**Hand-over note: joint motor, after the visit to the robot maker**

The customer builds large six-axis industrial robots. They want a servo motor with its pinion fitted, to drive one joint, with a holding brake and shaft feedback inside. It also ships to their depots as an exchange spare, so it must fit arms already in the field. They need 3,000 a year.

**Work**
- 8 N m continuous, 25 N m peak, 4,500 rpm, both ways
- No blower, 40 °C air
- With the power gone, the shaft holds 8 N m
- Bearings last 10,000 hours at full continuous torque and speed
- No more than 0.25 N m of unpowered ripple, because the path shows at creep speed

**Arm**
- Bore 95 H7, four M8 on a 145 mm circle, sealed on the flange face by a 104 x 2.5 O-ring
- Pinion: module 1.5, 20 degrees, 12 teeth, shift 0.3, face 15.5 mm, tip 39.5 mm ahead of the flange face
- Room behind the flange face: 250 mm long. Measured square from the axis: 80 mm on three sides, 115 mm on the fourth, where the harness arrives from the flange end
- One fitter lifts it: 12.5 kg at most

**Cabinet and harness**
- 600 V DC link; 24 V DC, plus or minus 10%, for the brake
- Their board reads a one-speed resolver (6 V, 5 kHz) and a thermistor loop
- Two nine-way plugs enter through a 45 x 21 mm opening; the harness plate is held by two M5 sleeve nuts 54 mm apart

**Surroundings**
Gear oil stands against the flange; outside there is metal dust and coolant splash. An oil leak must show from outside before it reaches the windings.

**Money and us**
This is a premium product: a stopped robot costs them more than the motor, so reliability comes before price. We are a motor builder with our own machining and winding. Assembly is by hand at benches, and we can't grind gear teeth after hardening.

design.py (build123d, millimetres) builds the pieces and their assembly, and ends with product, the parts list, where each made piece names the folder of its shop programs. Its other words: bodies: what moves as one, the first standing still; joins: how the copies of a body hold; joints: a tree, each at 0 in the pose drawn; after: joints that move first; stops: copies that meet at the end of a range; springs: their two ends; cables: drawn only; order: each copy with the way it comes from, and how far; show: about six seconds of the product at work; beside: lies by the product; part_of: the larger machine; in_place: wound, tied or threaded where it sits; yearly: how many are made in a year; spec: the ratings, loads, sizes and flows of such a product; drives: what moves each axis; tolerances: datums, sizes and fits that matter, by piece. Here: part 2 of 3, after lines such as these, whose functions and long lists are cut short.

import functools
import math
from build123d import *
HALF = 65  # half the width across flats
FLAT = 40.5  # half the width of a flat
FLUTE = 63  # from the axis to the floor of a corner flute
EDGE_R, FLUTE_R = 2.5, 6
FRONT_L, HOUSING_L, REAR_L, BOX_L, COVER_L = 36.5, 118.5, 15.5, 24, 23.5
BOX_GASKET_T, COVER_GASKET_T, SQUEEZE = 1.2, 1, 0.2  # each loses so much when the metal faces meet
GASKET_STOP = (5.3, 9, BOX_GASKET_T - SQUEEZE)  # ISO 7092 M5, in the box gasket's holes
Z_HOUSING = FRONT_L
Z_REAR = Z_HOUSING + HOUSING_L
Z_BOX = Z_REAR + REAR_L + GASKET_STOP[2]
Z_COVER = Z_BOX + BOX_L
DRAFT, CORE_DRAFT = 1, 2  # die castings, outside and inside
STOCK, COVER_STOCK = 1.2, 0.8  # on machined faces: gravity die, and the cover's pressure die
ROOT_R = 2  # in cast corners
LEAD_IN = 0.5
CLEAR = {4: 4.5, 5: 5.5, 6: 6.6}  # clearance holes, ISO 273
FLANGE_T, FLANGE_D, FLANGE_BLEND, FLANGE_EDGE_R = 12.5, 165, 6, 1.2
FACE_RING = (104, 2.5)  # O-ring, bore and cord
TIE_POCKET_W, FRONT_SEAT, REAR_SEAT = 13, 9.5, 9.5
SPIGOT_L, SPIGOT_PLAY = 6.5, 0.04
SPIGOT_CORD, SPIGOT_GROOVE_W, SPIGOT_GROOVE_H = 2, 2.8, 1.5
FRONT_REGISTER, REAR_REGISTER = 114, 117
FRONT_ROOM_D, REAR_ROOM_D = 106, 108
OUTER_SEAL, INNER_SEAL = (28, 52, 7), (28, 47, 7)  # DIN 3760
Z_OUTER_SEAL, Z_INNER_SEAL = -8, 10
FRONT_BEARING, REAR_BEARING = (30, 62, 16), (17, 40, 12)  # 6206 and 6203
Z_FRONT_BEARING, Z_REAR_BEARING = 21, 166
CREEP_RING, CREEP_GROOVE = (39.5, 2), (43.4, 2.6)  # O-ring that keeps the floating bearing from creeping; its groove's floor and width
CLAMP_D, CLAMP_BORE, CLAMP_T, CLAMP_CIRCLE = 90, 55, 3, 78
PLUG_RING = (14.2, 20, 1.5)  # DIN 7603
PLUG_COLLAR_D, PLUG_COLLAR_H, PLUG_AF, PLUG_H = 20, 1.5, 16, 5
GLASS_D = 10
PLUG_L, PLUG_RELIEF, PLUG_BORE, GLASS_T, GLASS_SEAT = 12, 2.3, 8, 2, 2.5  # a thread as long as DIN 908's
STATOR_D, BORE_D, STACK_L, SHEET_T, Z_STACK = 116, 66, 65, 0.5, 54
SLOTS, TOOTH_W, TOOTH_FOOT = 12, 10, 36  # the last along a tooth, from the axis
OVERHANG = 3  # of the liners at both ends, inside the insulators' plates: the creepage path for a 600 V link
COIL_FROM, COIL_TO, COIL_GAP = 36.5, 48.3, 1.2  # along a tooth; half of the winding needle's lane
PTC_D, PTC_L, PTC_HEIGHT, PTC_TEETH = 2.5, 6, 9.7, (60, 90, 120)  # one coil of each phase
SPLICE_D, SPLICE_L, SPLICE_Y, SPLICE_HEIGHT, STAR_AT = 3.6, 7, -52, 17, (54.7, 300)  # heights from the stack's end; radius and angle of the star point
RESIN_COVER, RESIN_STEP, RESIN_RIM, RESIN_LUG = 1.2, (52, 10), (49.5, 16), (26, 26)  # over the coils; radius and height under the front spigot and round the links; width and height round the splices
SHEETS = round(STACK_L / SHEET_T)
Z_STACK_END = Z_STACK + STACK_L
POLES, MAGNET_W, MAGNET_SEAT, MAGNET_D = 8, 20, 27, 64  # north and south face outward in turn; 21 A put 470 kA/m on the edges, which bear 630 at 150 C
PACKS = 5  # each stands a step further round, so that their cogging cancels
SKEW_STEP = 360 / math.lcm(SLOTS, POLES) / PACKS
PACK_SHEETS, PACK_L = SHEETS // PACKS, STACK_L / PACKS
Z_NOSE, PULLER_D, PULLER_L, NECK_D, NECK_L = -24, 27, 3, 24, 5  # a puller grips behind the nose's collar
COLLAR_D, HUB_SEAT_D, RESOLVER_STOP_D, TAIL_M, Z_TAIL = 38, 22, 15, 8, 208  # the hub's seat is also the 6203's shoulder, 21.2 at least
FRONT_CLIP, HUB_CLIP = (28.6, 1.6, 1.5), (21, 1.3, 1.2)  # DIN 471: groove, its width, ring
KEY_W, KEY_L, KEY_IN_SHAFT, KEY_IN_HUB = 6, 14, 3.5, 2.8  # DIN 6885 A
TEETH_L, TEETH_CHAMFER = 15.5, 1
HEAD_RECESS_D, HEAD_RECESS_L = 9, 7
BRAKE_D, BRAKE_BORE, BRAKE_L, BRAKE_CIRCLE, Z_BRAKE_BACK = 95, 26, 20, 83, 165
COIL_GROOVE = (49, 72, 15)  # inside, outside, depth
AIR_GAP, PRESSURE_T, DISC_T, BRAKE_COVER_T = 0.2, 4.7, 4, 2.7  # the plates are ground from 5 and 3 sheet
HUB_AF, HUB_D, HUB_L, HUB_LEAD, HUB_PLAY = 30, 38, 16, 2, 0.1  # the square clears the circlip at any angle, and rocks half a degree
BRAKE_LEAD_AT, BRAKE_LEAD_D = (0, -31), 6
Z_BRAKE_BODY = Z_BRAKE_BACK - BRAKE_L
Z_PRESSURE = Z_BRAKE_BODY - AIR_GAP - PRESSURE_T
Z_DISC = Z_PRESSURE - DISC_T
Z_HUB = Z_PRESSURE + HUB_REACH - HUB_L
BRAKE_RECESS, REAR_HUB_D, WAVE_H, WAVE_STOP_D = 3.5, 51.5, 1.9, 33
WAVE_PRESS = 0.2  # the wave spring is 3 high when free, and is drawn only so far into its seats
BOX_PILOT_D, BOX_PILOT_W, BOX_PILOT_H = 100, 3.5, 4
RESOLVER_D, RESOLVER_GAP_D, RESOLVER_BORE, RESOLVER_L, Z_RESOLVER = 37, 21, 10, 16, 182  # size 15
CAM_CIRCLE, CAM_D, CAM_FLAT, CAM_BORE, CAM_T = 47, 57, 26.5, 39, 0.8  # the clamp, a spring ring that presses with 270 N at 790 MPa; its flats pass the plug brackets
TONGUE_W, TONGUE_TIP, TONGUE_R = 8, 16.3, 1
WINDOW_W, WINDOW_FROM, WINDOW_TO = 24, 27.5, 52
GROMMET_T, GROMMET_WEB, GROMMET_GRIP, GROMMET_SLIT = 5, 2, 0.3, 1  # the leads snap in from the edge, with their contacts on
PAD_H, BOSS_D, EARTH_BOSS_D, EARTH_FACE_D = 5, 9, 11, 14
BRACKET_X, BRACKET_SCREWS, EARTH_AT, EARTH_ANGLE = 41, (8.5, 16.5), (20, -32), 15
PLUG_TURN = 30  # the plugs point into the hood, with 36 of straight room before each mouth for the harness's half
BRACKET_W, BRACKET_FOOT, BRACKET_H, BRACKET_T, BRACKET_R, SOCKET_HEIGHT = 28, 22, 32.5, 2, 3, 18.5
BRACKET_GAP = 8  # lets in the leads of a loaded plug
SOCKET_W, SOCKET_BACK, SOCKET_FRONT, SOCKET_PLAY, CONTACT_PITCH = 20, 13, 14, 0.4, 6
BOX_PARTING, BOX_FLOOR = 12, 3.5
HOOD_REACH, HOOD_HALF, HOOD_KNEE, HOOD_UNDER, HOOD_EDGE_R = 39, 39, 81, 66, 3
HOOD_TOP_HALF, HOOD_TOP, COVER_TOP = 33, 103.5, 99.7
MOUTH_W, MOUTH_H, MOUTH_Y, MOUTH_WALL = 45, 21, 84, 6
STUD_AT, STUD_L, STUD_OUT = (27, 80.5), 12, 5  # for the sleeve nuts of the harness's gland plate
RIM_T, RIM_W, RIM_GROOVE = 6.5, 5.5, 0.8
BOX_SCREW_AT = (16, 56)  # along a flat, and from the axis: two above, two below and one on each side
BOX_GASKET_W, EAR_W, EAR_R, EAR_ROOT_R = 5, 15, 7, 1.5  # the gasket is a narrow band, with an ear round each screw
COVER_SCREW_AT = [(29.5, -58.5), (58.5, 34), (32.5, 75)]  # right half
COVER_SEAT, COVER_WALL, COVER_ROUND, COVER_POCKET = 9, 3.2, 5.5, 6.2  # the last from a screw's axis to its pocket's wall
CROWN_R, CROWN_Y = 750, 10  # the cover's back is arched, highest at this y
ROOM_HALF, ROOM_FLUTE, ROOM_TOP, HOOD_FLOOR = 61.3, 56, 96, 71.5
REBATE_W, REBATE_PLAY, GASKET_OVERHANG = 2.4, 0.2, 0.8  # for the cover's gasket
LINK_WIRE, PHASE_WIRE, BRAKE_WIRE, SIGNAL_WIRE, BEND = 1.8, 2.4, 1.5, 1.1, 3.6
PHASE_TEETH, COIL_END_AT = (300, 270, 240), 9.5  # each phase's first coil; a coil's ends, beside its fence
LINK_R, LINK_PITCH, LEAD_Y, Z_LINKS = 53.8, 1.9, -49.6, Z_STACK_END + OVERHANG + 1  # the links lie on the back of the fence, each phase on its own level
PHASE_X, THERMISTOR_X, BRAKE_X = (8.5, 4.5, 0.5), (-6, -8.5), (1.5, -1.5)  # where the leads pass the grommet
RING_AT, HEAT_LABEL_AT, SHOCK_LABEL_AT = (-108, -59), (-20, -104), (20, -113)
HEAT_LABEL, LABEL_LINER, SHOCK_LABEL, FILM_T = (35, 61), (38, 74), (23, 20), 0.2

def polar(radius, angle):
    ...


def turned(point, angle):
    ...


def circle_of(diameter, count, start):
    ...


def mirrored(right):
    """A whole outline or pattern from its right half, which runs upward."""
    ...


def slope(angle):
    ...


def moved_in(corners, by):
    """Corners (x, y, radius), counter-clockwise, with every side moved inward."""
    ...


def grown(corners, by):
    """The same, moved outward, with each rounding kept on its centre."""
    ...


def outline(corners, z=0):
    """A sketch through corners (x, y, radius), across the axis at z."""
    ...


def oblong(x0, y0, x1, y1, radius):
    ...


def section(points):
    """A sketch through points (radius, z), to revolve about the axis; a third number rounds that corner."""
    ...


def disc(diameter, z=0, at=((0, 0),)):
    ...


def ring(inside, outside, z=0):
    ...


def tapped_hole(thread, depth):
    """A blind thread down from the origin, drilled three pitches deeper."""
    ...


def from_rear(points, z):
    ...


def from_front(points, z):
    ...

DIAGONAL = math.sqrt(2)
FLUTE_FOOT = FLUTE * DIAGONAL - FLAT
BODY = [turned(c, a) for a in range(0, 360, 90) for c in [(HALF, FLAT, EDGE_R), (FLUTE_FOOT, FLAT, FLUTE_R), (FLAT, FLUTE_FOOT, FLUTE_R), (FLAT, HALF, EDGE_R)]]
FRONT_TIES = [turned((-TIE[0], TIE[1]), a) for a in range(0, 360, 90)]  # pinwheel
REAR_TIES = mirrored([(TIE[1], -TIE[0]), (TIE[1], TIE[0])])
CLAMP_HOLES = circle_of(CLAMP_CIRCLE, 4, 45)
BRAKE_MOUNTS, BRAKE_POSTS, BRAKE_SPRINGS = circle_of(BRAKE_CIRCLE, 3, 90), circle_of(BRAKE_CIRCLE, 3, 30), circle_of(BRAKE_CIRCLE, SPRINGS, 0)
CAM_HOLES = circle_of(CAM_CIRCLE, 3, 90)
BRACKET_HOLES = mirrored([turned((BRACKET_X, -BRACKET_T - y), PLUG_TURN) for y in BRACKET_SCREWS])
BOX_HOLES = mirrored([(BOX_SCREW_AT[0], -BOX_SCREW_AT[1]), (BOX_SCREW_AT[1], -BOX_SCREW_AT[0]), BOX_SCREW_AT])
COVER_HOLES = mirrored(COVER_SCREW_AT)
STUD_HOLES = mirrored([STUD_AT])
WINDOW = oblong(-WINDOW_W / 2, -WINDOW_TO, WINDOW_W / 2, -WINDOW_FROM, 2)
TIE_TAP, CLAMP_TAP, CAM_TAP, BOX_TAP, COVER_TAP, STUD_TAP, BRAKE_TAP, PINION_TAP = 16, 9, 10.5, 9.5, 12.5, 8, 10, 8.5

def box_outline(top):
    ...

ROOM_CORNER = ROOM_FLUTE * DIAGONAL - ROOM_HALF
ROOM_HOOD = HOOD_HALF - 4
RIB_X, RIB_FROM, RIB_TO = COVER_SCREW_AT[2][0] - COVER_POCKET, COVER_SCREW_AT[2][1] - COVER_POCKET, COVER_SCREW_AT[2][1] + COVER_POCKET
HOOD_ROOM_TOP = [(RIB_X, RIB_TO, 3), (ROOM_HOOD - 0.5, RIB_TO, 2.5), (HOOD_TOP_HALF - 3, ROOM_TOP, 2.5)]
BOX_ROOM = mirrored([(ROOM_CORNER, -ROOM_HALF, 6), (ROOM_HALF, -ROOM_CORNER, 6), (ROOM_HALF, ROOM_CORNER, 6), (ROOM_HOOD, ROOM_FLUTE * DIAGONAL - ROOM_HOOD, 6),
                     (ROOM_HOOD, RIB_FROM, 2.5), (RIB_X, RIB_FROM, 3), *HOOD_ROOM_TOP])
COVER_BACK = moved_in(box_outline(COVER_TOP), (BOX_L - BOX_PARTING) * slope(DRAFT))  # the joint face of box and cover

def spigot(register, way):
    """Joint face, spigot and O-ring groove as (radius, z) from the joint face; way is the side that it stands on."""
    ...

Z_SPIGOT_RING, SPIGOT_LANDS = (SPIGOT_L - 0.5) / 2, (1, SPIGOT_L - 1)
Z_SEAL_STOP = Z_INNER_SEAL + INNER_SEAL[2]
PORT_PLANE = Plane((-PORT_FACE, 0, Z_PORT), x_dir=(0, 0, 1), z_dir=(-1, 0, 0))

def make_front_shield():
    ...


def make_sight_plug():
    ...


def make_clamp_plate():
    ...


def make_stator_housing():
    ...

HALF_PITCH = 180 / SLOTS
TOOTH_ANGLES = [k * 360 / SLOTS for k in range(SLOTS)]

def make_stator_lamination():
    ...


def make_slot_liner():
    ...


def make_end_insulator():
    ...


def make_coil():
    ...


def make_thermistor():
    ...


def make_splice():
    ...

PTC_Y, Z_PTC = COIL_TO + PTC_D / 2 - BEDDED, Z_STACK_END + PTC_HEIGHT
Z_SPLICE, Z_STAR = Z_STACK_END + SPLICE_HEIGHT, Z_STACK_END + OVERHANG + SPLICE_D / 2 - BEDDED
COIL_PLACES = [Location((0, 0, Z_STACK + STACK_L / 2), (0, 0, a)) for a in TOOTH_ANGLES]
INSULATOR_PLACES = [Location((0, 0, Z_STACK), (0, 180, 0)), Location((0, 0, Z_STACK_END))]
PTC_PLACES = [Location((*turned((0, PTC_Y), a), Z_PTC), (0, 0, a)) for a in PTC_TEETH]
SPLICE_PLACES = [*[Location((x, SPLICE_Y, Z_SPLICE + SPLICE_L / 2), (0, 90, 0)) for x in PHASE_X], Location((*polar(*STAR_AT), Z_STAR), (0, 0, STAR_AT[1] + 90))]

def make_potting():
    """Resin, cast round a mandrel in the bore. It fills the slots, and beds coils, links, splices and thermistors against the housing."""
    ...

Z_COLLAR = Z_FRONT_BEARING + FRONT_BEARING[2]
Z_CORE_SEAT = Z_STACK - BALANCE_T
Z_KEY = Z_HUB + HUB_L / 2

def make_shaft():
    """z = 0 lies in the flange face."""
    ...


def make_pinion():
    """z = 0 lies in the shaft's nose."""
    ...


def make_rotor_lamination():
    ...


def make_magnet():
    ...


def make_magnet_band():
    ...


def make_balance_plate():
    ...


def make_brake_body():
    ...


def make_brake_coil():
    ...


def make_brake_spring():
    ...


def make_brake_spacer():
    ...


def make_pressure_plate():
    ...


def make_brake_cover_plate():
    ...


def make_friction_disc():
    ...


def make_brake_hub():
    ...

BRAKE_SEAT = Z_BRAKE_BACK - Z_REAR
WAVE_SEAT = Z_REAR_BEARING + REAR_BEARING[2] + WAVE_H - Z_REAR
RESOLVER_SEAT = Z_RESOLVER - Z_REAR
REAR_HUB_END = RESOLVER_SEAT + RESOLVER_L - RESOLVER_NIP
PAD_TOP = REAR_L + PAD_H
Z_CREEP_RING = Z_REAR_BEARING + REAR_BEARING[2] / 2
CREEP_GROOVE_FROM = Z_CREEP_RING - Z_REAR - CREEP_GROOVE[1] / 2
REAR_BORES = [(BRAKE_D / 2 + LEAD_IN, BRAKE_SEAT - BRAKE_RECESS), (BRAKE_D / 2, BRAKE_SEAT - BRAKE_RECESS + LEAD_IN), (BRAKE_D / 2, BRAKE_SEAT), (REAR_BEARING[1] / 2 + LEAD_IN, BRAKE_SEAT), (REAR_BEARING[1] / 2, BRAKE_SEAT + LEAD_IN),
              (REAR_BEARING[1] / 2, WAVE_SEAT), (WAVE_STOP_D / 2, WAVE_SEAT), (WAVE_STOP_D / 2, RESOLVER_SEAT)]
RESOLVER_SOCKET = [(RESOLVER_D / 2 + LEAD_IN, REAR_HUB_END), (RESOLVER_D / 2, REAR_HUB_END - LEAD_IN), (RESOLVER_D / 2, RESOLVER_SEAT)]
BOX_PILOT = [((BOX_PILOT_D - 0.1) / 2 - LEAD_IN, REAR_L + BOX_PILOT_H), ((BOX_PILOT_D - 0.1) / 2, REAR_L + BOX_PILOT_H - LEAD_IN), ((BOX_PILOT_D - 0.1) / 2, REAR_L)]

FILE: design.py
@functools.cache
def rear_shield_casting():
    nose, web, end, k = -SPIGOT_L - STOCK, BRAKE_SEAT - BRAKE_RECESS, REAR_HUB_END + STOCK, slope(CORE_DRAFT)
    room, pilot, hub = REAR_ROOM_D / 2, BOX_PILOT_D / 2, REAR_HUB_D / 2
    with BuildPart() as casting:
        extrude(outline(BODY, -STOCK), amount=REAR_L + 2 * STOCK, taper=DRAFT)
        # pockets for the body screws' heads
        for x, y in REAR_TIES:
            (x0, x1), (y0, y1) = (sorted((v - math.copysign(TIE_POCKET_W / 2 + 0.3, v), v + math.copysign(15, v))) for v in (x, y))
            extrude(outline(oblong(x0, y0, x1, y1, 5), REAR_L + STOCK), amount=REAR_SEAT - REAR_L - STOCK, taper=CORE_DRAFT, mode=Mode.SUBTRACT)
        # spigot, the box's pilot, hub and bosses
        extrude(disc(REAR_REGISTER + 3 * STOCK, -STOCK), amount=-SPIGOT_L, taper=CORE_DRAFT)
        extrude(disc(BOX_PILOT_D + 3 * STOCK, REAR_L + STOCK), amount=BOX_PILOT_H - STOCK, taper=CORE_DRAFT)
        extrude(disc(2 * (pilot - BOX_PILOT_W) + 0.4, REAR_L + BOX_PILOT_H), amount=-BOX_PILOT_H, taper=1.5 * CORE_DRAFT, mode=Mode.SUBTRACT)
        revolve(section([(0, REAR_L - 1), (hub + 3, REAR_L - 1), (hub + 3, REAR_L), (hub, REAR_L, ROOT_R - 0.5), (hub - (end - REAR_L) * slope(DRAFT), end), (0, end)]), Axis.Z)
        extrude(disc(BOSS_D + 1, REAR_L, CAM_HOLES), amount=end - REAR_L, taper=DRAFT)
        with BuildSketch(Plane.XY.offset(REAR_L)):
            add(outline([turned(c, PLUG_TURN) for c in oblong(BRACKET_X - BOSS_D / 2, -BRACKET_T - BRACKET_FOOT, pilot + BOSS_D, -BRACKET_T, 4)]))
            mirror(about=Plane.YZ)
            Circle(pilot - BOX_PILOT_W / 2, mode=Mode.INTERSECT)
        extrude(amount=PAD_H, taper=CORE_DRAFT)
        extrude(disc(EARTH_BOSS_D, REAR_L, [EARTH_AT]), amount=PAD_H + STOCK, taper=CORE_DRAFT)
        # room for the brake and cored bores
        revolve(section([(0, nose), (room, nose), (room - (web - nose) * k, web, 0.4), (BRAKE_D / 2 - STOCK, web), (BRAKE_D / 2 - STOCK - 0.1, BRAKE_SEAT - STOCK),
                         (REAR_BEARING[1] / 2 - STOCK + 0.1, BRAKE_SEAT - STOCK), (REAR_BEARING[1] / 2 - STOCK - 0.4, WAVE_SEAT - STOCK), (WAVE_STOP_D / 2 - STOCK, WAVE_SEAT - STOCK),
                         (WAVE_STOP_D / 2 - STOCK - 0.1, RESOLVER_SEAT + STOCK), (RESOLVER_D / 2 - STOCK - 0.4, RESOLVER_SEAT + STOCK), (RESOLVER_D / 2 - STOCK + 0.1, end), (0, end)]), Axis.Z, mode=Mode.SUBTRACT)
        # window for the leads
        waist = outline(grown(WINDOW, (BRAKE_SEAT - STOCK - REAR_L - BOX_PILOT_H) * slope(DRAFT)), BRAKE_SEAT - STOCK)
        extrude(waist, amount=REAR_L + BOX_PILOT_H - BRAKE_SEAT + STOCK, taper=-DRAFT, mode=Mode.SUBTRACT)
        extrude(waist, amount=-BRAKE_RECESS, taper=-5 * CORE_DRAFT, mode=Mode.SUBTRACT)
    return casting.part


def make_rear_shield():
    far = FLANGE_D
    with BuildPart() as shield:
        add(rear_shield_casting())
        # spigot, brake seat and bearing seat
        revolve(section([(far, 0), *spigot(REAR_REGISTER, -1), (0, -SPIGOT_L), (0, -SPIGOT_L - STOCK), (far, -SPIGOT_L - STOCK)]), Axis.Z, mode=Mode.SUBTRACT)
        revolve(section([(0, REAR_BORES[0][1]), *REAR_BORES, (0, RESOLVER_SEAT)]), Axis.Z, mode=Mode.SUBTRACT)
        extrude(disc(CREEP_GROOVE[0], CREEP_GROOVE_FROM), amount=CREEP_GROOVE[1], mode=Mode.SUBTRACT)
        # the box's pilot and joint face, the resolver's seat, and the earth's spot face, which stays bare
        extrude(disc(EARTH_FACE_D, PAD_TOP, [EARTH_AT]), amount=STOCK, mode=Mode.SUBTRACT)
        revolve(section([*BOX_PILOT, (far, REAR_L), (far, REAR_L + BOX_PILOT_H)]), Axis.Z, mode=Mode.SUBTRACT)
        revolve(section([(0, REAR_HUB_END + STOCK), (far, REAR_HUB_END + STOCK), (far, REAR_HUB_END), *RESOLVER_SOCKET, (0, RESOLVER_SEAT)]), Axis.Z, mode=Mode.SUBTRACT)
        extrude(disc(CLEAR[6], 0, REAR_TIES), amount=REAR_SEAT, mode=Mode.SUBTRACT)
        extrude(disc(CLEAR[5], BRAKE_SEAT, BRAKE_MOUNTS), amount=REAR_L - BRAKE_SEAT, mode=Mode.SUBTRACT)
        extrude(disc(4, BRAKE_SEAT, BRACKET_HOLES + [EARTH_AT]), amount=PAD_TOP - BRAKE_SEAT, mode=Mode.SUBTRACT)
        with Locations(*from_rear(CAM_HOLES, REAR_HUB_END)):
            add(tapped_hole(4, CAM_TAP), mode=Mode.SUBTRACT)
        with Locations(*from_rear(BOX_HOLES, REAR_L)):
            add(tapped_hole(5, BOX_TAP), mode=Mode.SUBTRACT)
    return shield.part


def make_lead_grommet():
    with BuildPart() as grommet:
        extrude(outline(grown(WINDOW, GROMMET_GRIP)), amount=-GROMMET_T, taper=CORE_DRAFT)
        hollow = oblong(GROMMET_T - WINDOW_W / 2 - GROMMET_WEB, LEAD_Y + 2 * GROMMET_WEB, WINDOW_W / 2 + GROMMET_WEB - GROMMET_T, BRAKE_LEAD_AT[1] - 2 * GROMMET_WEB, 2)
        extrude(outline(hollow, -GROMMET_T), amount=GROMMET_T - GROMMET_WEB, taper=5 * CORE_DRAFT, mode=Mode.SUBTRACT)  # lets it be pinched into the window
        for wire_d, xs, y, way in ((PHASE_WIRE, PHASE_X, LEAD_Y, -1), (SIGNAL_WIRE + 0.1, THERMISTOR_X, LEAD_Y, -1), (BRAKE_WIRE, BRAKE_X, BRAKE_LEAD_AT[1], 1)):
            with BuildSketch():
                with Locations(*[(x, y) for x in xs]):
                    Circle((wire_d + 0.1) / 2)
                    Rectangle(WINDOW_W, GROMMET_SLIT, rotation=way * 90, align=(Align.MIN, Align.CENTER))
            extrude(amount=-GROMMET_T, mode=Mode.SUBTRACT)
    return grommet.part


TONGUE_ANGLES = (30, 150, 270)  # midway between the screws


def make_resolver_clamp():
    """Drawn flat: the resolver's rim lifts the three tongues by RESOLVER_NIP, and the ring bends between its screws."""
    with BuildPart() as clamp:
        with BuildSketch() as plan:
            add(ring(CAM_BORE, CAM_D))
            for angle in TONGUE_ANGLES:
                add(outline([turned(c, angle) for c in oblong(TONGUE_TIP, -TONGUE_W / 2, CAM_CIRCLE / 2, TONGUE_W / 2, 0)]))
            fillet([v for v in plan.vertices() if abs(math.hypot(v.X, v.Y) - CAM_BORE / 2) < 0.01 and v.Y or math.hypot(v.X, v.Y) < CAM_BORE / 2 - 1], TONGUE_R)
            RegularPolygon(CAM_FLAT, 3, major_radius=False, rotation=90, mode=Mode.INTERSECT)
            add(disc(CLEAR[4], 0, CAM_HOLES), mode=Mode.SUBTRACT)
        extrude(amount=CAM_T)
    return clamp.part


def make_plug_bracket():
    t, cut = BRACKET_T, SOCKET_W + SOCKET_PLAY
    with BuildPart() as bracket:
        with BuildSketch(Plane.YZ):
            with BuildLine():
                FilletPolyline((BRACKET_FOOT, 0), (-t, 0), (-t, BRACKET_H), (0, BRACKET_H), (0, t), (BRACKET_FOOT, t), radius=[0, 2 * t, 0, 0, t, 0], close=True)
            make_face()
        extrude(amount=BRACKET_W / 2, both=True)
        fillet(bracket.edges().filter_by(Axis.Z).group_by(Axis.Y)[-1] + bracket.edges().filter_by(Axis.Y).group_by(Axis.Z)[-1], BRACKET_R)
        with BuildSketch(Plane.XZ):
            with Locations((0, SOCKET_HEIGHT)):
                RectangleRounded(cut, cut, t / 2)
                Rectangle(BRACKET_GAP, BRACKET_H, align=(Align.CENTER, Align.MIN))
        extrude(amount=t, mode=Mode.SUBTRACT)
        fillet(bracket.edges().filter_by(Axis.Y).filter_by_position(Axis.X, -BRACKET_GAP, BRACKET_GAP), t / 2)
        with Locations(*[(0, y, t) for y in BRACKET_SCREWS]):
            Hole(CLEAR[4] / 2, t)
    return bracket.part


# ---------------------------------------------------------------- connection box and cover
BOX_OPENING = oblong(-WINDOW_W / 2, -WINDOW_TO - 1.5, WINDOW_W / 2, -WINDOW_FROM, 2)
MOUTH = oblong(-MOUTH_W / 2, MOUTH_Y - MOUTH_H / 2, MOUTH_W / 2, MOUTH_Y + MOUTH_H / 2, 4)
HOOD_ROOM = mirrored([(RIB_X, HOOD_FLOOR, 2.5), *HOOD_ROOM_TOP])


def screw_pocket(x, y, reach=15):
    """Corners of the pocket round a cover screw, open to the outside."""
    x0, x1 = sorted((x - math.copysign(COVER_POCKET, x), x + math.copysign(reach, x)))
    y0, y1 = (y - COVER_POCKET - 1, y + COVER_POCKET + 1) if y > HALF else sorted((y - math.copysign(COVER_POCKET, y), y + math.copysign(reach, y)))
    return oblong(x0, y0, x1, y1, 5)


@functools.cache
def connection_box_casting():
    back, k = BOX_L + STOCK, slope(DRAFT)
    with BuildPart() as casting:
        extrude(outline(box_outline(HOOD_TOP), BOX_PARTING), amount=-BOX_PARTING - HOOD_REACH, taper=DRAFT)
        with BuildSketch(Plane.YZ):  # the hood stands free above the body
            Polygon((-FLANGE_D, -STOCK), (-FLANGE_D, -HOOD_REACH), (HOOD_UNDER + (HOOD_REACH - STOCK) * k, -HOOD_REACH), (HOOD_UNDER, -STOCK), align=None)
        extrude(amount=FLANGE_D, both=True, mode=Mode.SUBTRACT)
        fillet([e for e in casting.edges() if abs(e.center().Y - HOOD_UNDER) < 1 and abs(e.tangent_at().Z) > 0.9], HOOD_EDGE_R)
        loft([outline(box_outline(HOOD_TOP), BOX_PARTING), outline(COVER_BACK, back)], ruled=True)
        # the body's shoulders run out along the hood
        shoulders = outline(mirrored([(FLAT + FLUTE_R, FLUTE_FOOT - 3 * FLUTE_R, 0), (FLAT + FLUTE_R, FLUTE_FOOT - FLUTE_R, 0), *BODY[2:4]]), BOX_PARTING)
        extrude(shoulders, amount=-BOX_PARTING - STOCK, taper=DRAFT)
        extrude(shoulders, amount=BOX_L - BOX_PARTING, taper=9)
        # pockets that clear the upper body screws
        for x, y in mirrored(COVER_SCREW_AT[1:2]):
            extrude(outline(screw_pocket(x, y), -STOCK), amount=BOX_PARTING + STOCK, taper=DRAFT, mode=Mode.SUBTRACT)
        # rooms
        extrude(outline(BOX_ROOM, back), amount=BOX_FLOOR - back, taper=DRAFT, mode=Mode.SUBTRACT)
        extrude(outline(moved_in(HOOD_ROOM, (back - BOX_FLOOR) * k + 0.2), BOX_FLOOR), amount=MOUTH_WALL - HOOD_REACH - BOX_FLOOR, taper=DRAFT, mode=Mode.SUBTRACT)
        extrude(disc(BOSS_D - 0.5, MOUTH_WALL - HOOD_REACH, STUD_HOLES), amount=STUD_TAP, taper=CORE_DRAFT)
        extrude(outline(grown(MOUTH, MOUTH_WALL * slope(CORE_DRAFT)), -HOOD_REACH), amount=MOUTH_WALL, taper=CORE_DRAFT, mode=Mode.SUBTRACT)  # full size at its narrow end
        extrude(disc(BOX_PILOT_D - 2 * STOCK, BOX_FLOOR), amount=-BOX_FLOOR - STOCK, taper=CORE_DRAFT, mode=Mode.SUBTRACT)
        extrude(outline(BOX_OPENING, BOX_FLOOR), amount=-BOX_FLOOR - STOCK, taper=CORE_DRAFT, mode=Mode.SUBTRACT)
    return casting.part


BOX_FACE_TO = HOOD_UNDER - 0.5


def make_connection_box():
    with BuildPart() as box:
        add(connection_box_casting())
        extrude(outline(oblong(-FLANGE_D, -FLANGE_D, FLANGE_D, BOX_FACE_TO, 0)), amount=-STOCK, mode=Mode.SUBTRACT)
        extrude(disc(2 * FLANGE_D, BOX_L), amount=STOCK, mode=Mode.SUBTRACT)
        extrude(disc(BOX_PILOT_D), amount=BOX_FLOOR, mode=Mode.SUBTRACT)
        extrude(disc(CLEAR[5], 0, BOX_HOLES), amount=BOX_FLOOR, mode=Mode.SUBTRACT)
        extrude(disc(5, BOX_PARTING, mirrored(COVER_SCREW_AT[1:2])), amount=BOX_L - BOX_PARTING, mode=Mode.SUBTRACT)
        with Locations(*from_rear(mirrored(COVER_SCREW_AT[::2]), BOX_L)):
            add(tapped_hole(5, COVER_TAP), mode=Mode.SUBTRACT)
        with Locations(*from_front(STUD_HOLES, -HOOD_REACH)):
            add(tapped_hole(5, STUD_TAP), mode=Mode.SUBTRACT)
    return box.part


COVER_LOW = (COVER_SCREW_AT[0][0] - COVER_POCKET - COVER_WALL, COVER_SCREW_AT[0][1] + COVER_POCKET + COVER_WALL)
COVER_RIB = (RIB_X - 2.5, RIB_FROM - 3.5, RIB_TO + 3.5)  # round the hood's screws: x, and y from and to
COVER_SIDE, COVER_FLUTE = [v - COVER_POCKET - COVER_WALL for v in COVER_SCREW_AT[1]], (FLUTE - COVER_WALL - 0.5) * DIAGONAL
COVER_ROOM = mirrored([(COVER_LOW[0], -ROOM_HALF, 3), (*COVER_LOW, 6), (ROOM_FLUTE * DIAGONAL + COVER_LOW[1] + 1, COVER_LOW[1], 6), (ROOM_HALF, -ROOM_CORNER - 1, 6),
                       (ROOM_HALF, COVER_SIDE[1], 2), (*COVER_SIDE, 6), (COVER_SIDE[0], COVER_FLUTE - COVER_SIDE[0], 2), (ROOM_HOOD, COVER_FLUTE - ROOM_HOOD, 6), (ROOM_HOOD, COVER_RIB[1], 3), (COVER_RIB[0], COVER_RIB[1], 7), (COVER_RIB[0], COVER_RIB[2], 5.5),
                       (ROOM_HOOD - 1.5, COVER_RIB[2], 2), (HOOD_TOP_HALF - 3, ROOM_TOP, 2)])


# The gasket lies in a rebate inside the screws, which draw the cover down on metal.
SEAL_LINE = mirrored([*BOX_ROOM[:2], (ROOM_HALF, COVER_FLUTE - ROOM_HALF, 6), (ROOM_HOOD, COVER_FLUTE - ROOM_HOOD, 6), *BOX_ROOM[4 : len(BOX_ROOM) // 2]])
REBATE, REBATE_H = grown(SEAL_LINE, REBATE_W), COVER_GASKET_T - SQUEEZE


def crown(inset):
    """The arch of the cover's back, seen from its side."""
    with BuildSketch(Plane.YZ) as side:
        with Locations((CROWN_Y, COVER_L - CROWN_R)):
            Circle(CROWN_R - inset)
    return side.sketch


@functools.cache
def rear_cover_casting():
    with BuildPart() as room:
        loft([outline(COVER_ROOM, -COVER_STOCK), outline(moved_in(COVER_ROOM, COVER_L * slope(CORE_DRAFT)), COVER_L)], ruled=True)
        extrude(crown(COVER_WALL), amount=FLANGE_D, both=True, mode=Mode.INTERSECT)
        fillet(room.faces().sort_by(Axis.Z)[-1].edges(), ROOT_R - 0.5)
    back = [(x, y, r if r < EDGE_R else max(r, COVER_ROUND + 0.5)) for x, y, r in moved_in(COVER_BACK, COVER_L * slope(1.5 * DRAFT))]
    with BuildPart() as casting:
        loft([outline(COVER_BACK, -COVER_STOCK), outline(back, COVER_L + 1)], ruled=True)
        extrude(crown(0), amount=FLANGE_D, both=True, mode=Mode.INTERSECT)
        fillet(casting.faces().sort_by(Axis.Z)[-1].edges(), COVER_ROUND)
        for x, y in COVER_HOLES:
            extrude(outline(moved_in(screw_pocket(x, y), -0.4), COVER_L), amount=COVER_SEAT - COVER_L, taper=CORE_DRAFT, mode=Mode.SUBTRACT)
        extrude(disc(CLEAR[5] - LEAD_IN, -COVER_STOCK, COVER_HOLES), amount=COVER_SEAT + COVER_STOCK, taper=CORE_DRAFT, mode=Mode.SUBTRACT)  # cored
        add(room.part, mode=Mode.SUBTRACT)
    return casting.part


def make_rear_cover():
    with BuildPart() as cover:
        add(rear_cover_casting())
        extrude(disc(2 * FLANGE_D), amount=-COVER_STOCK, mode=Mode.SUBTRACT)
        extrude(outline(REBATE), amount=REBATE_H, mode=Mode.SUBTRACT)
        extrude(disc(CLEAR[5], 0, COVER_HOLES), amount=COVER_SEAT, mode=Mode.SUBTRACT)
    return cover.part


RIM = mirrored([(HOOD_HALF - 1, HOOD_UNDER + 0.7, 5), (HOOD_HALF - 1, HOOD_KNEE, 20), (HOOD_TOP_HALF - 1, HOOD_TOP - 2, 6)])


def rim_line(inset):
    return [(x, y, max(r - inset, 1.5)) for x, y, r in moved_in(RIM, inset)]


def make_mouth_seal():
    with BuildPart() as seal:
        extrude(outline(RIM), amount=-RIM_T, taper=CORE_DRAFT)
        chamfer(seal.edges().group_by(Axis.Z)[0], 0.5)
        extrude(outline(rim_line(RIM_W), -RIM_T), amount=RIM_T, taper=DRAFT, mode=Mode.SUBTRACT)
        for inset in (1.6, 3.5):  # two grooves leave three sealing lips
            with BuildSketch(Plane.XY.offset(-RIM_T)):
                add(outline(rim_line(inset)))
                add(outline(rim_line(inset + RIM_GROOVE)), mode=Mode.SUBTRACT)
            extrude(amount=RIM_GROOVE, mode=Mode.SUBTRACT)
    return seal.part


SIDE_POCKET = (COVER_SCREW_AT[1][0] - COVER_POCKET, COVER_SCREW_AT[1][1] - COVER_POCKET)
BOX_GASKET = moved_in(mirrored([*box_outline(HOOD_TOP)[:4], (HALF, SIDE_POCKET[1], 1), (*SIDE_POCKET, 5), (SIDE_POCKET[0], FLUTE * DIAGONAL - SIDE_POCKET[0] - 1, 2),
                                (FLAT, FLUTE_FOOT - 1, FLUTE_R), (FLAT, HALF, EDGE_R)]), 0.5)
STOP_HOLE_D = GASKET_STOP[1] + 0.2
COVER_GASKET, COVER_GASKET_OPENING = grown(SEAL_LINE, REBATE_W - REBATE_PLAY), grown(BOX_ROOM, -GASKET_OVERHANG)


def box_gasket_opening():
    """Corners of the band's inner edge. The ears reach in to the box's pilot, which centres the gasket."""
    band = moved_in(BOX_GASKET, BOX_GASKET_W)[: len(BOX_GASKET) // 2]
    (flute_x, flute_y, _), edge = band[1], band[-1][1]
    near, far, tip = BOX_SCREW_AT[0] - EAR_W / 2, BOX_SCREW_AT[0] + EAR_W / 2, BOX_SCREW_AT[1] - EAR_W / 2
    top_ear = [(far, edge, EAR_ROOT_R), (far, tip, EAR_R), (near, tip, EAR_R), (near, edge, EAR_ROOT_R)]
    low_ear = [(x, -y, r) for x, y, r in reversed(top_ear)]
    side_ear = [(tip, flute_y + tip - flute_x, EAR_ROOT_R), (tip, -near, EAR_R), (edge, -near, EAR_ROOT_R)]
    return mirrored([*low_ear, *band[:2], *side_ear, *band[4:], *top_ear])


def make_box_gasket():
    with BuildPart() as gasket:
        with BuildSketch():
            add(outline(BOX_GASKET))
            add(outline(box_gasket_opening()), mode=Mode.SUBTRACT)
            add(disc(STOP_HOLE_D, 0, BOX_HOLES), mode=Mode.SUBTRACT)
        extrude(amount=BOX_GASKET_T)
    return gasket.part


def make_cover_gasket():
    with BuildPart() as gasket:
        with BuildSketch():
            add(outline(COVER_GASKET))
            add(outline(COVER_GASKET_OPENING), mode=Mode.SUBTRACT)
        extrude(amount=COVER_GASKET_T)
    return gasket.part


# ---------------------------------------------------------------- bought parts
CAP_HEADS = {4: (7, 3), 5: (8.5, 4), 6: (10, 5)}  # ISO 4762: head and key


def hexagon(across, z):
    with BuildSketch(Plane.XY.offset(z)) as sketch:
        RegularPolygon(across / 2, 6, major_radius=False)
    return sketch.sketch


def make_cap_screw(d, length):
    head, key = CAP_HEADS[d]
    with BuildPart() as screw:
        revolve(section([(0, -length), (d / 2 - 0.6, -length), (d / 2, 0.6 - length), (d / 2, 0), (head / 2, 0), (head / 2, 0.9 * d), (head / 2 - 0.1 * d, d), (0, d)]), Axis.Z)
        extrude(hexagon(key, d), amount=-0.55 * d, mode=Mode.SUBTRACT)
    return screw.part


def make_button_screw(length):  # ISO 7380 M4
    with BuildPart() as screw:
        with BuildSketch(Plane.XZ):
            with BuildLine():
                Polyline((1.55, 2.2), (0, 2.2), (0, -length), (1.5, -length), (2, 0.5 - length), (2, 0), (3.8, 0), (3.8, 0.3))
                RadiusArc((3.8, 0.3), (1.55, 2.2), -4.4)
            make_face()
        revolve(axis=Axis.Z)
        extrude(hexagon(2.5, 2.2), amount=-1.3, mode=Mode.SUBTRACT)
    return screw.part


def make_gland_stud():  # ISO 4026 M5
    with BuildPart() as stud:
        extrude(disc(5), amount=-STUD_L)
        chamfer(stud.edges().filter_by(GeomType.CIRCLE), 0.5)
        extrude(hexagon(2.5, 0), amount=-3, mode=Mode.SUBTRACT)
    return stud.part


def make_washer(inside, outside, thick):
    with BuildPart() as washer:
        extrude(ring(inside, outside), amount=thick)
    return washer.part


LOCK_WASHER, EARTH_WASHER = (6.1, 9.9, 1.6), (4.1, 7.6, 0.9)  # DIN 7980 M6 and DIN 127 B M4, without their slits
NUT_WASHER = (8.4, 16, 1.6)  # ISO 7089 M8
TOOTHED_WASHER = (4.3, 8, 0.5)  # DIN 6798 A M4, pressed flat


def make_toothed_washer():
    with BuildPart() as washer:
        with BuildSketch():
            add(ring(*TOOTHED_WASHER[:2]))
            with PolarLocations(TOOTHED_WASHER[1] / 2, 14):
                Rectangle(2, 0.3, mode=Mode.SUBTRACT)
        extrude(amount=TOOTHED_WASHER[2])
    return washer.part


def make_resolver_nut():  # M8 x 1, with the sizes of ISO 4032
    with BuildPart() as nut:
        revolve(section([(4, 0), (6.5, 0), (7.6, 0.8), (7.6, 6), (6.5, 6.8), (4, 6.8)]), Axis.Z)
        extrude(hexagon(13, 0), amount=6.8, mode=Mode.INTERSECT)
    return nut.part


def make_o_ring(bore, cord):
    with BuildPart() as o_ring:
        Torus((bore + cord) / 2, cord / 2)
    return o_ring.part


def race_sizes(bore, outside):
    """Radius of the ball track, and of a ball."""
    return (bore + outside) / 4, 0.15 * (outside - bore)


def make_inner_ring(bore, outside, width):
    track, ball = race_sizes(bore, outside)
    with BuildPart() as race:
        extrude(ring(bore, 2 * (track - 0.6 * ball)), amount=width)
        chamfer(race.edges().filter_by(GeomType.CIRCLE).group_by(SortBy.RADIUS)[0], 0.6)
        with Locations((0, 0, width / 2)):
            Torus(track, ball + 0.02, mode=Mode.SUBTRACT)
    return race.part


def make_outer_ring(bore, outside, width):  # with its balls and shields
    track, ball = race_sizes(bore, outside)
    with BuildPart() as race:
        extrude(ring(2 * (track + 0.6 * ball), outside), amount=width)
        chamfer(race.edges().filter_by(GeomType.CIRCLE).group_by(SortBy.RADIUS)[-1], 0.6)
        for z in (0.4, width - 0.9):
            extrude(ring(2 * (track - 0.6 * ball) + 0.4, 2 * (track + ball), z), amount=0.5)
        with Locations((0, 0, width / 2)):
            Torus(track, ball)  # the row of balls
    return race.part


def make_lip_seal(d, outside, w, capped=False):
    """The air side lies on z = 0; the sprung lip faces the oil, behind a flat cap if it has one."""
    r, h, tall = d / 2, (outside - d) / 2, w * (0.85 if capped else 1)
    front = [(0.88, 1), (0.88, 0.93), (0.8, 0.93), (0.8, 1), (0.06, 1), (0.06, 0.88), (0.78, 0.88)] if capped else [(0.82, 1), (0.78, 0.95)]
    case = [(0.95, 0), (1, 0.1), (1, 0.9), (0.95, 1), *front]
    lip = [(0.3, 0.28), (0.25, 0.42), (0.3, 0.56), (0.3, 0.76), (0.36, 0.8), (0.36, 0.88), (0.3, 0.95), (0.23, 0.95), (0, 0.72), (0.205, 0.28), (0.22, 0)]
    with BuildPart() as seal:
        with BuildSketch(Plane.XZ):
            with BuildLine():
                Polyline(*[(r + a * h, b * w) for a, b in case], (r + 0.78 * h, 0.28 * tall), *[(r + a * w, b * tall) for a, b in lip], close=True)
            make_face()
            with Locations((r + 0.34 * w, 0.66 * tall)):
                Circle(0.06 * w)  # garter spring
        revolve(axis=Axis.Z)
        if capped:  # dimples that mark where to pierce the cap, to draw the seal
            extrude(disc(0.2 * h, w, circle_of(d + h, 4, 45)), amount=-0.06 * w, taper=45, mode=Mode.SUBTRACT)
    return seal.part

def make_circlip(groove, thick, lug, back):  # DIN 471
    inner, gap, lug_w = groove / 2, 4, 4
    across = (gap + lug_w) / 2
    with BuildPart() as clip:
        with BuildSketch():
            with Locations((0, 0.2 * back)):
                Circle(inner + 0.8 * back)
            with Locations((-across, -0.6 * inner), (across, -0.6 * inner)):
                Rectangle(lug_w, inner + lug, align=(Align.CENTER, Align.MAX))
            Circle(inner + lug, mode=Mode.INTERSECT)
            Circle(inner, mode=Mode.SUBTRACT)
            Rectangle(gap, inner + 2 * lug, align=(Align.CENTER, Align.MAX), mode=Mode.SUBTRACT)
            with Locations(*mirrored([(across, -math.sqrt((inner + lug - 2) ** 2 - across**2))])):
                Circle(1, mode=Mode.SUBTRACT)
        extrude(amount=thick)
    return clip.part


def make_wave_spring():
    outside, inside, thick = 39.6, 33.2, 0.5
    wave = (WAVE_H + WAVE_PRESS - thick) / 2
    edges = [Edge.make_spline([(*polar(d / 2, a), wave * (1 + polar(1, 3 * a)[0])) for a in range(0, 360, 10)], periodic=True) for d in (inside, outside)]
    with BuildPart() as spring:
        extrude(Face.make_surface_from_curves(*edges), amount=thick, dir=(0, 0, 1))
    return spring.part


def make_key():
    with BuildPart() as key:
        with BuildSketch():
            SlotOverall(KEY_L, KEY_W)
        extrude(amount=KEY_W)
        chamfer(key.edges().group_by(Axis.Z)[0] + key.edges().group_by(Axis.Z)[-1], 0.3)
    return key.part


def make_resolver_stator():
    r, gap, w = RESOLVER_D / 2 - 0.01, RESOLVER_GAP_D / 2, RESOLVER_L
    with BuildPart() as stator:
        revolve(section([(gap, 1), (r - 2.5, 1), (r - 2.5, 0), (r - 0.3, 0), (r, 0.3), (r, w), (r - 2.5, w), (r - 2.5, w - 1), (gap, w - 1),
                         (gap, 11), (gap + 1.5, 11), (gap + 1.5, 8), (gap, 8)]), Axis.Z)
    return stator.part


def make_resolver_rotor():
    bore, r, w = RESOLVER_BORE / 2, RESOLVER_GAP_D / 2 - 0.3, RESOLVER_L
    with BuildPart() as rotor:
        revolve(section([(bore, 0), (7.5, 0), (7.5, 1), (r, 1), (r, 8), (r - 1.5, 8), (r - 1.5, 11), (r, 11), (r, w - 1), (7.5, w - 1), (7.5, w), (bore, w)]), Axis.Z)
    return rotor.part


def make_plug(key_at):  # nine-way panel housing, mouth toward +z; its key tells power from signal; contacts and housing as one piece
    half = SOCKET_W / 2
    with BuildPart() as plug:
        extrude(outline(oblong(-half, -half, half, half, 1), -SOCKET_BACK), amount=SOCKET_BACK + SOCKET_FRONT)
        extrude(outline(oblong(-half - 2, -half + 2, half + 2, half - 2, 0)), amount=1.5)  # stop flange
        extrude(outline(oblong(1 - half, 1 - half, half - 1, half - 1, 0.5), SOCKET_FRONT), amount=3 - SOCKET_FRONT, mode=Mode.SUBTRACT)
        extrude(outline(oblong(key_at - 0.8, half - 2, key_at + 0.8, half - 0.5, 0), 3), amount=SOCKET_FRONT - 3)
        with BuildSketch(Plane.XY.offset(3)):
            with GridLocations(CONTACT_PITCH, CONTACT_PITCH, 3, 3):
                Circle(1)
        extrude(amount=8)
        for side in (1, -1):  # latch arms, free toward the panel
            with BuildSketch(Plane.XZ):
                Polygon(*[(side * x, z) for x, z in [(half - 2, -11), (half + 1, -11), (half + 1, -0.5), (half - 2, -0.5)]][::side], align=None)
            extrude(amount=2.5, both=True, mode=Mode.SUBTRACT)
            with BuildSketch(Plane.XZ):
                Polygon(*[(side * x, z) for x, z in [(half - 0.9, -11), (half, -11), (half, -5), (half + 0.7, -BRACKET_T - 0.1), (half - 0.9, -BRACKET_T - 0.1)]][::side], align=None)
            extrude(amount=2, both=True)
    return plug.part


TERMINAL_T, TERMINAL_BARREL, TERMINAL_L = 0.8, 4, 14


def make_earth_terminal():  # DIN 46234
    with BuildPart() as terminal:
        with BuildSketch():
            Circle(4.25)
            with Locations((4.5, 0)):
                Rectangle(9, 3.4)
            Circle(2.15, mode=Mode.SUBTRACT)
        extrude(amount=TERMINAL_T)
        with BuildSketch(Plane.YZ.offset(8)):
            with Locations((0, TERMINAL_BARREL / 2)):
                Circle(TERMINAL_BARREL / 2)
                Circle(TERMINAL_BARREL / 2 - TERMINAL_T, mode=Mode.SUBTRACT)
        extrude(amount=TERMINAL_L - 8)
    return terminal.part


def make_sight_glass():
    with BuildPart() as glass:
        extrude(disc(GLASS_D), amount=GLASS_T)
    return glass.part


def make_film(width, length):
    with BuildPart() as film:
        extrude(outline(oblong(-width / 2, -length / 2, width / 2, length / 2, 0.5)), amount=FILM_T)
    return film.part


# ---------------------------------------------------------------- assembly
MOTOR = Plane((0, 0, HALF), x_dir=(0, 1, 0), z_dir=(1, 0, 0)).location  # the motor lies on its side, pinion toward -x


def at(z, point=(0, 0), turn=0):
    """A place in the motor, with the piece's z toward the rear."""
    return MOTOR * Location((*point, z), (0, 0, turn))


def facing_front(z, point=(0, 0)):
    return MOTOR * Location((*point, z), (0, 180, 0))


def on_pad(side, z, along=0, turn=0):
    """A place on the line of the power plug (side 1) or the signal plug (side -1)."""
    return at(z, turned((side * BRACKET_X, along), side * PLUG_TURN), side * PLUG_TURN + turn)


def skew(pack):
    return (pack - PACKS // 2) * SKEW_STEP


PORT = MOTOR * PORT_PLANE.location
Z_PAD = Z_REAR + PAD_TOP
Z_EARTH = Z_PAD + TOOTHED_WASHER[2]
Z_RESOLVER_END = Z_RESOLVER + RESOLVER_L
Z_CAM = Z_REAR + REAR_HUB_END

if __name__ == "__main__":
    stator_sheet, rotor_sheet, liner, coil, magnet, insulator = make_stator_lamination(), make_rotor_lamination(), make_slot_liner(), make_coil(), make_magnet(), make_end_insulator()
    thermistor, balance_plate, spring, spacer, splice, bracket = make_thermistor(), make_balance_plate(), make_brake_spring(), make_brake_spacer(), make_splice(), make_plug_bracket()
    front_screw, rear_screw, inner_screw, cover_screw = make_cap_screw(6, 40), make_cap_screw(6, 20), make_cap_screw(5, 12), make_cap_screw(5, 20)
    small_screw, post_screw, stud, lock_washer, gasket_stop = make_button_screw(10), make_button_screw(20), make_gland_stud(), make_washer(*LOCK_WASHER), make_washer(*GASKET_STOP)
    assembly = Compound(children=[
        at(0) * make_front_shield(),  # Front shield-1
        at(Z_HOUSING) * make_stator_housing(),  # Stator housing-1
        at(Z_REAR) * make_rear_shield(),  # Rear shield-1
        at(Z_BOX) * make_connection_box(),  # Connection box-1
        at(Z_COVER) * make_rear_cover(),  # Rear cover-1
        at(Z_BOX - HOOD_REACH) * make_mouth_seal(),  # Mouth seal-1
        *[facing_front(Z_BOX - HOOD_REACH - STUD_OUT, p) * stud for p in STUD_HOLES],  # Gland stud with thread lock
        at(Z_REAR + REAR_L - SQUEEZE / 2) * make_box_gasket(),  # Box gasket-1
        *[at(Z_REAR + REAR_L, p) * gasket_stop for p in BOX_HOLES],  # Gasket stop
        at(Z_COVER - SQUEEZE / 2) * make_cover_gasket(),  # Cover gasket-1
        *[facing_front(FRONT_SEAT, p) * lock_washer for p in FRONT_TIES],  # Lock washer
        *[facing_front(FRONT_SEAT - LOCK_WASHER[2], p) * front_screw for p in FRONT_TIES],  # Front body screw
        *[at(Z_REAR + REAR_SEAT, p) * rear_screw for p in REAR_TIES],  # Rear body screw with thread lock
        *[at(Z_BOX + BOX_FLOOR, p) * inner_screw for p in BOX_HOLES],  # Box screw with thread lock
        *[at(Z_COVER + COVER_SEAT, p) * cover_screw for p in COVER_HOLES],  # Cover screw with thread lock
        at(Z_HOUSING + Z_SPIGOT_RING) * make_o_ring(FRONT_REGISTER - 2 * SPIGOT_GROOVE_H, SPIGOT_CORD),  # Front shield O-ring-1
        at(Z_REAR - Z_SPIGOT_RING) * make_o_ring(REAR_REGISTER - 2 * SPIGOT_GROOVE_H, SPIGOT_CORD),  # Rear shield O-ring-1
        facing_front(Z_OUTER_SEAL + OUTER_SEAL[2]) * make_lip_seal(*OUTER_SEAL, capped=True),  # Outer lip seal-1
        facing_front(Z_SEAL_STOP) * make_lip_seal(*INNER_SEAL),  # Inner lip seal-1
        PORT * make_washer(*PLUG_RING),  # Plug sealing ring-1
        PORT * Pos(0, 0, PLUG_RING[2]) * make_sight_plug(),  # Sight plug-1
        PORT * Pos(0, 0, PLUG_RING[2] + PLUG_H - GLASS_SEAT) * make_sight_glass(),  # Sight glass-1
        at(Z_FRONT_BEARING) * make_outer_ring(*FRONT_BEARING),  # Front bearing outer ring-1
        at(Z_FRONT_BEARING) * make_inner_ring(*FRONT_BEARING),  # Front bearing inner ring-1
        at(Z_FRONT_BEARING - FRONT_CLIP[2]) * make_circlip(FRONT_CLIP[0], FRONT_CLIP[2], 5, 3.5),  # Bearing circlip-1
        at(Z_COLLAR) * make_clamp_plate(),  # Bearing clamp plate-1
        *[at(Z_COLLAR + CLAMP_T, p) * small_screw for p in CLAMP_HOLES],  # Clamp plate screw with thread lock
        *[at(Z_STACK + k * SHEET_T) * stator_sheet for k in range(SHEETS)],  # Stator lamination
        *[at(Z_STACK - OVERHANG, turn=a + HALF_PITCH) * liner for a in TOOTH_ANGLES],  # Slot liner
        *[MOTOR * place * insulator for place in INSULATOR_PLACES],  # End insulator
        *[MOTOR * place * coil for place in COIL_PLACES],  # Stator coil
        *[MOTOR * place * thermistor for place in PTC_PLACES],  # Thermistor
        *[MOTOR * place * splice for place in SPLICE_PLACES],  # Winding splice
        at(0) * make_potting(),  # Stator potting-1
        at(0) * make_shaft(),  # Shaft-1
        at(Z_NOSE) * make_pinion(),  # Pinion-1
        facing_front(Z_NOSE - TEETH_L + HEAD_RECESS_L) * make_cap_screw(5, 55),  # Pinion screw with thread lock-1
        *[at(z) * balance_plate for z in (Z_CORE_SEAT, Z_STACK_END)],  # Balance plate
        *[at(Z_STACK + k * SHEET_T, turn=skew(k // PACK_SHEETS)) * rotor_sheet for k in range(SHEETS)],  # Rotor lamination
        *[at(Z_STACK + k * PACK_L, turn=skew(k) + p * 360 / POLES) * magnet for k in range(PACKS) for p in range(POLES)],  # Rotor magnet
        at(Z_STACK) * make_magnet_band(),  # Magnet band-1
        MOTOR * Plane((0, HUB_SEAT_D / 2 - KEY_IN_SHAFT, Z_KEY), x_dir=(0, 0, 1), z_dir=(0, 1, 0)).location * make_key(),  # Hub key-1
        at(Z_HUB) * make_brake_hub(),  # Brake hub-1
        at(Z_HUB + HUB_L) * make_circlip(HUB_CLIP[0], HUB_CLIP[2], 4.2, 2.8),  # Hub circlip-1
        at(Z_DISC) * make_friction_disc(),  # Friction disc-1
        at(Z_BRAKE_BODY) * make_brake_body(),  # Brake body-1
        at(Z_BRAKE_BODY + 0.5) * make_brake_coil(),  # Brake coil-1
        *[at(Z_BRAKE_BODY - AIR_GAP, p) * spring for p in BRAKE_SPRINGS],  # Brake spring
        at(Z_PRESSURE) * make_pressure_plate(),  # Pressure plate-1
        *[at(Z_DISC, p) * spacer for p in BRAKE_POSTS],  # Brake spacer
        at(Z_DISC - BRAKE_COVER_T) * make_brake_cover_plate(),  # Brake cover plate-1
        *[facing_front(Z_DISC - BRAKE_COVER_T, p) * post_screw for p in BRAKE_POSTS],  # Brake plate screw with thread lock
        *[at(Z_REAR + REAR_L, p) * inner_screw for p in BRAKE_MOUNTS],  # Brake mounting screw with thread lock
        at(Z_REAR_BEARING) * make_outer_ring(*REAR_BEARING),  # Rear bearing outer ring-1
        at(Z_REAR_BEARING) * make_inner_ring(*REAR_BEARING),  # Rear bearing inner ring-1
        at(Z_CREEP_RING) * make_o_ring(*CREEP_RING),  # Rear bearing O-ring-1
        at(Z_REAR_BEARING + REAR_BEARING[2] - WAVE_PRESS / 2) * make_wave_spring(),  # Wave spring-1
        at(Z_BRAKE_BACK + GROMMET_T) * make_lead_grommet(),  # Lead grommet-1
        at(Z_RESOLVER) * make_resolver_stator(),  # Resolver stator-1
        at(Z_RESOLVER) * make_resolver_rotor(),  # Resolver rotor-1
        at(Z_RESOLVER_END) * make_washer(*NUT_WASHER),  # Resolver washer-1
        at(Z_RESOLVER_END + NUT_WASHER[2]) * make_resolver_nut(),  # Resolver nut with thread lock-1
        at(Z_CAM) * make_resolver_clamp(),  # Resolver clamp-1
        *[at(Z_CAM + CAM_T, p) * small_screw for p in CAM_HOLES],  # Resolver clamp screw with thread lock
        *[on_pad(side, Z_PAD, -BRACKET_T, 180) * bracket for side in (1, -1)],  # Plug bracket
        *[at(Z_PAD + BRACKET_T, p) * small_screw for p in BRACKET_HOLES],  # Bracket screw with thread lock
        on_pad(1, Z_PAD + SOCKET_HEIGHT) * Rot(-90, 0, 0) * make_plug(-3),  # Power plug-1
        on_pad(-1, Z_PAD + SOCKET_HEIGHT) * Rot(-90, 0, 0) * make_plug(3),  # Signal plug-1
        at(Z_PAD, EARTH_AT) * make_toothed_washer(),  # Earth toothed washer-1
        at(Z_EARTH, EARTH_AT, EARTH_ANGLE) * make_earth_terminal(),  # Earth terminal-1
        at(Z_EARTH + TERMINAL_T, EARTH_AT) * make_washer(*EARTH_WASHER),  # Earth lock washer-1
        at(Z_EARTH + TERMINAL_T + EARTH_WASHER[2], EARTH_AT) * small_screw,  # Earth screw-1
        Location((*RING_AT, FACE_RING[1] / 2)) * make_o_ring(*FACE_RING),  # Flange O-ring-1
        Location((*HEAT_LABEL_AT, 0)) * make_film(*LABEL_LINER),  # Label liner-1
        Location((*HEAT_LABEL_AT, FILM_T)) * make_film(*HEAT_LABEL),  # Heat label-1
        Location((*SHOCK_LABEL_AT, 0)) * make_film(*SHOCK_LABEL),  # Shock label-1
    ])


def copies(name, count):
    return [f"{name}-{k + 1}" for k in range(count)]


def made(folder, material, finish, **more):
    return {"folder": folder, "material": material, "finish": finish, **more}


def bought(name, material, finish, grams, **more):
    return {"bought": name, "material": material, "finish": finish, "grams": grams, **more}


def put(names, way, travel):
    return {"put": [names] if isinstance(names, str) else names, "from": way, "travel": travel}


def seat(diameter, z, size, position=None):
    return {"at": [diameter / 2, 0, round(z, 2)], "size": size} | ({"position": position} if position else {})


def stacked(names, way, travel):
    return [put(name, way, travel) for name in names]


ORANGE, DIE_CAST = "#e8640f paint", "aluminium A356"
FRONT, REAR, UP, NEAR = [-1, 0, 0], [1, 0, 0], [0, 0, 1], [0, -1, 0]
STATOR_SHEETS, ROTOR_SHEETS = copies("Stator lamination", SHEETS), copies("Rotor lamination", SHEETS)
LINERS, COILS, MAGNETS = copies("Slot liner", SLOTS), copies("Stator coil", SLOTS), copies("Rotor magnet", POLES * PACKS)
THERMISTORS, SPLICES, INSULATORS = copies("Thermistor", len(PTC_PLACES)), copies("Winding splice", len(SPLICE_PLACES)), copies("End insulator", 2)
PACK_PARTS = [(ROTOR_SHEETS[k * PACK_SHEETS : (k + 1) * PACK_SHEETS], MAGNETS[k * POLES : (k + 1) * POLES]) for k in range(PACKS)]


def world(x, y, z):
    return [round(z, 2), round(x, 2), round(HALF + y, 2)]


def wire(diameter, finish, stations):
    """Through (point, direction) in the motor's own axes."""
    return {"d": diameter, "finish": finish, "through": [["housing", world(*point), [round(v, 3) for v in (way.Z, way.X, way.Y)]] for point, way in stations]}


def lead(diameter, colour, *corners):
    """Straight runs, joined by bends of BEND diameters' radius."""
    points = [Vector(c) for c in corners]
    ways = [(b - a).normalized() for a, b in zip(points, points[1:])]
    stations = [(points[0], ways[0])]
    for corner, before, after in zip(points[1:], ways, ways[1:]):
        back = BEND * diameter * slope(before.get_angle(after) / 2)
        stations += [(corner - before * back, before), (corner + after * back, after)]
    return wire(diameter, f"{colour} plastic", stations + [(points[-1], ways[-1])])


def coil_end(tooth, side, z):
    """Where the wire leaves the coil on the tooth at that angle from x, and its way outward."""
    return Vector(*turned((COIL_TO, side * COIL_END_AT), tooth), z), Vector(*polar(1, tooth), 0)


def on_fence(angle, z):
    """A station on the links' circle, running clockwise."""
    return Vector(*polar(LINK_R, angle), z), Vector(*polar(1, angle - 90), 0)


LINK_SWEEP = math.degrees(math.asin((COIL_END_AT + LINK_R - COIL_TO) / LINK_R))  # from a tooth to where its link has turned onto the fence


def link(tooth, z):
    """The winding's wire in a sleeve, from one coil of a phase to the next, three teeth on."""
    end, outward = coil_end(tooth - 90, 1, z)
    return wire(LINK_WIRE, "beige plastic", [coil_end(tooth, -1, z), *[on_fence(a, z) for a in (tooth - LINK_SWEEP, tooth - 45, tooth - 90 + LINK_SWEEP)], (end, -outward)])


def star_end(tooth, z):
    """From a phase's last coil into the star point's splice."""
    first, last = tooth - LINK_SWEEP, STAR_AT[1] - 360 + math.degrees(SPLICE_L / 2 / STAR_AT[0])
    splice = Vector(*turned((STAR_AT[0], SPLICE_L / 2), STAR_AT[1]), Z_STAR), Vector(*polar(1, STAR_AT[1] - 90), 0)
    return wire(LINK_WIRE, "beige plastic", [coil_end(tooth, -1, z), *[on_fence(first - a, z) for a in range(0, round(first - last) - 8, 20)], splice])


def phase_tail(k):
    """From a phase's first coil up to the splice of its lead."""
    start, end = Vector(*turned((COIL_TO + LINK_WIRE / 2, COIL_END_AT), PHASE_TEETH[k]), Z_LINKS - 1), Vector(PHASE_X[k], SPLICE_Y, Z_SPLICE)
    rise = Vector(0, 0, min(BEND * LINK_WIRE + 0.2, math.hypot(end.X - start.X, end.Y - start.Y) / 2))
    return lead(LINK_WIRE, "beige", start, start + rise, end - rise, end)


def behind(side, pin, back, rise=0, inward=0):
    """So far behind the back of a plug's pin, 1 to 9."""
    across = side * (BRACKET_X - inward) + ((pin - 1) % 3 - 1) * CONTACT_PITCH
    return *turned((across, -SOCKET_BACK - back), side * PLUG_TURN), Z_PAD + SOCKET_HEIGHT + ((pin - 1) // 3 - 1) * CONTACT_PITCH + rise


def contact(side, pin):
    return behind(side, pin, 0)


def out_of_lug(x):
    """Past the brake, to the grommet."""
    return (x, SPLICE_Y, Z_STACK_END + RESIN_LUG[1] + 1), (x, LEAD_Y, Z_REAR + 2)


def phase_lead(k):
    pin, x = 1 + 3 * k, PHASE_X[k]
    end = contact(1, pin)
    return lead(PHASE_WIRE, ("brown", "black", "grey")[k], (x, SPLICE_Y, Z_SPLICE + SPLICE_L), *out_of_lug(x), (x, LEAD_Y, end[2]), behind(1, pin, 11), end)


def brake_lead(colour, pin, x):
    """Through the grommet, round the resolver's clamp and into the power plug."""
    y, corner = BRAKE_LEAD_AT[1], behind(1, pin, 16, CONTACT_PITCH / 2)
    return lead(BRAKE_WIRE, colour, (x, y, Z_BRAKE_BODY + COIL_GROOVE[2]), (x, y, corner[2]), (WINDOW_W / 2, y, corner[2]), corner, behind(1, pin, 5), contact(1, pin))


def resolver_lead(k, colour):
    """Out of the stator's back, over the clamp and down to the signal plug."""
    pin, start, z = 9 - k, polar(13.5, 225 + 18 * k), Z_RESOLVER_END + 5 + 1.5 * k
    x, y, _ = behind(-1, pin, 12 if pin > 6 else 16, inward=6)
    return lead(SIGNAL_WIRE, colour, (*start, Z_RESOLVER_END - 1), (*start, z), (x, y, z), behind(-1, pin, 6 if pin > 6 else 9), contact(-1, pin))


def bead_end(k, side, beyond=0, out=0, up=0):
    return *turned((-side * (PTC_L / 2 + beyond), PTC_Y + out), PTC_TEETH[k]), Z_PTC + up
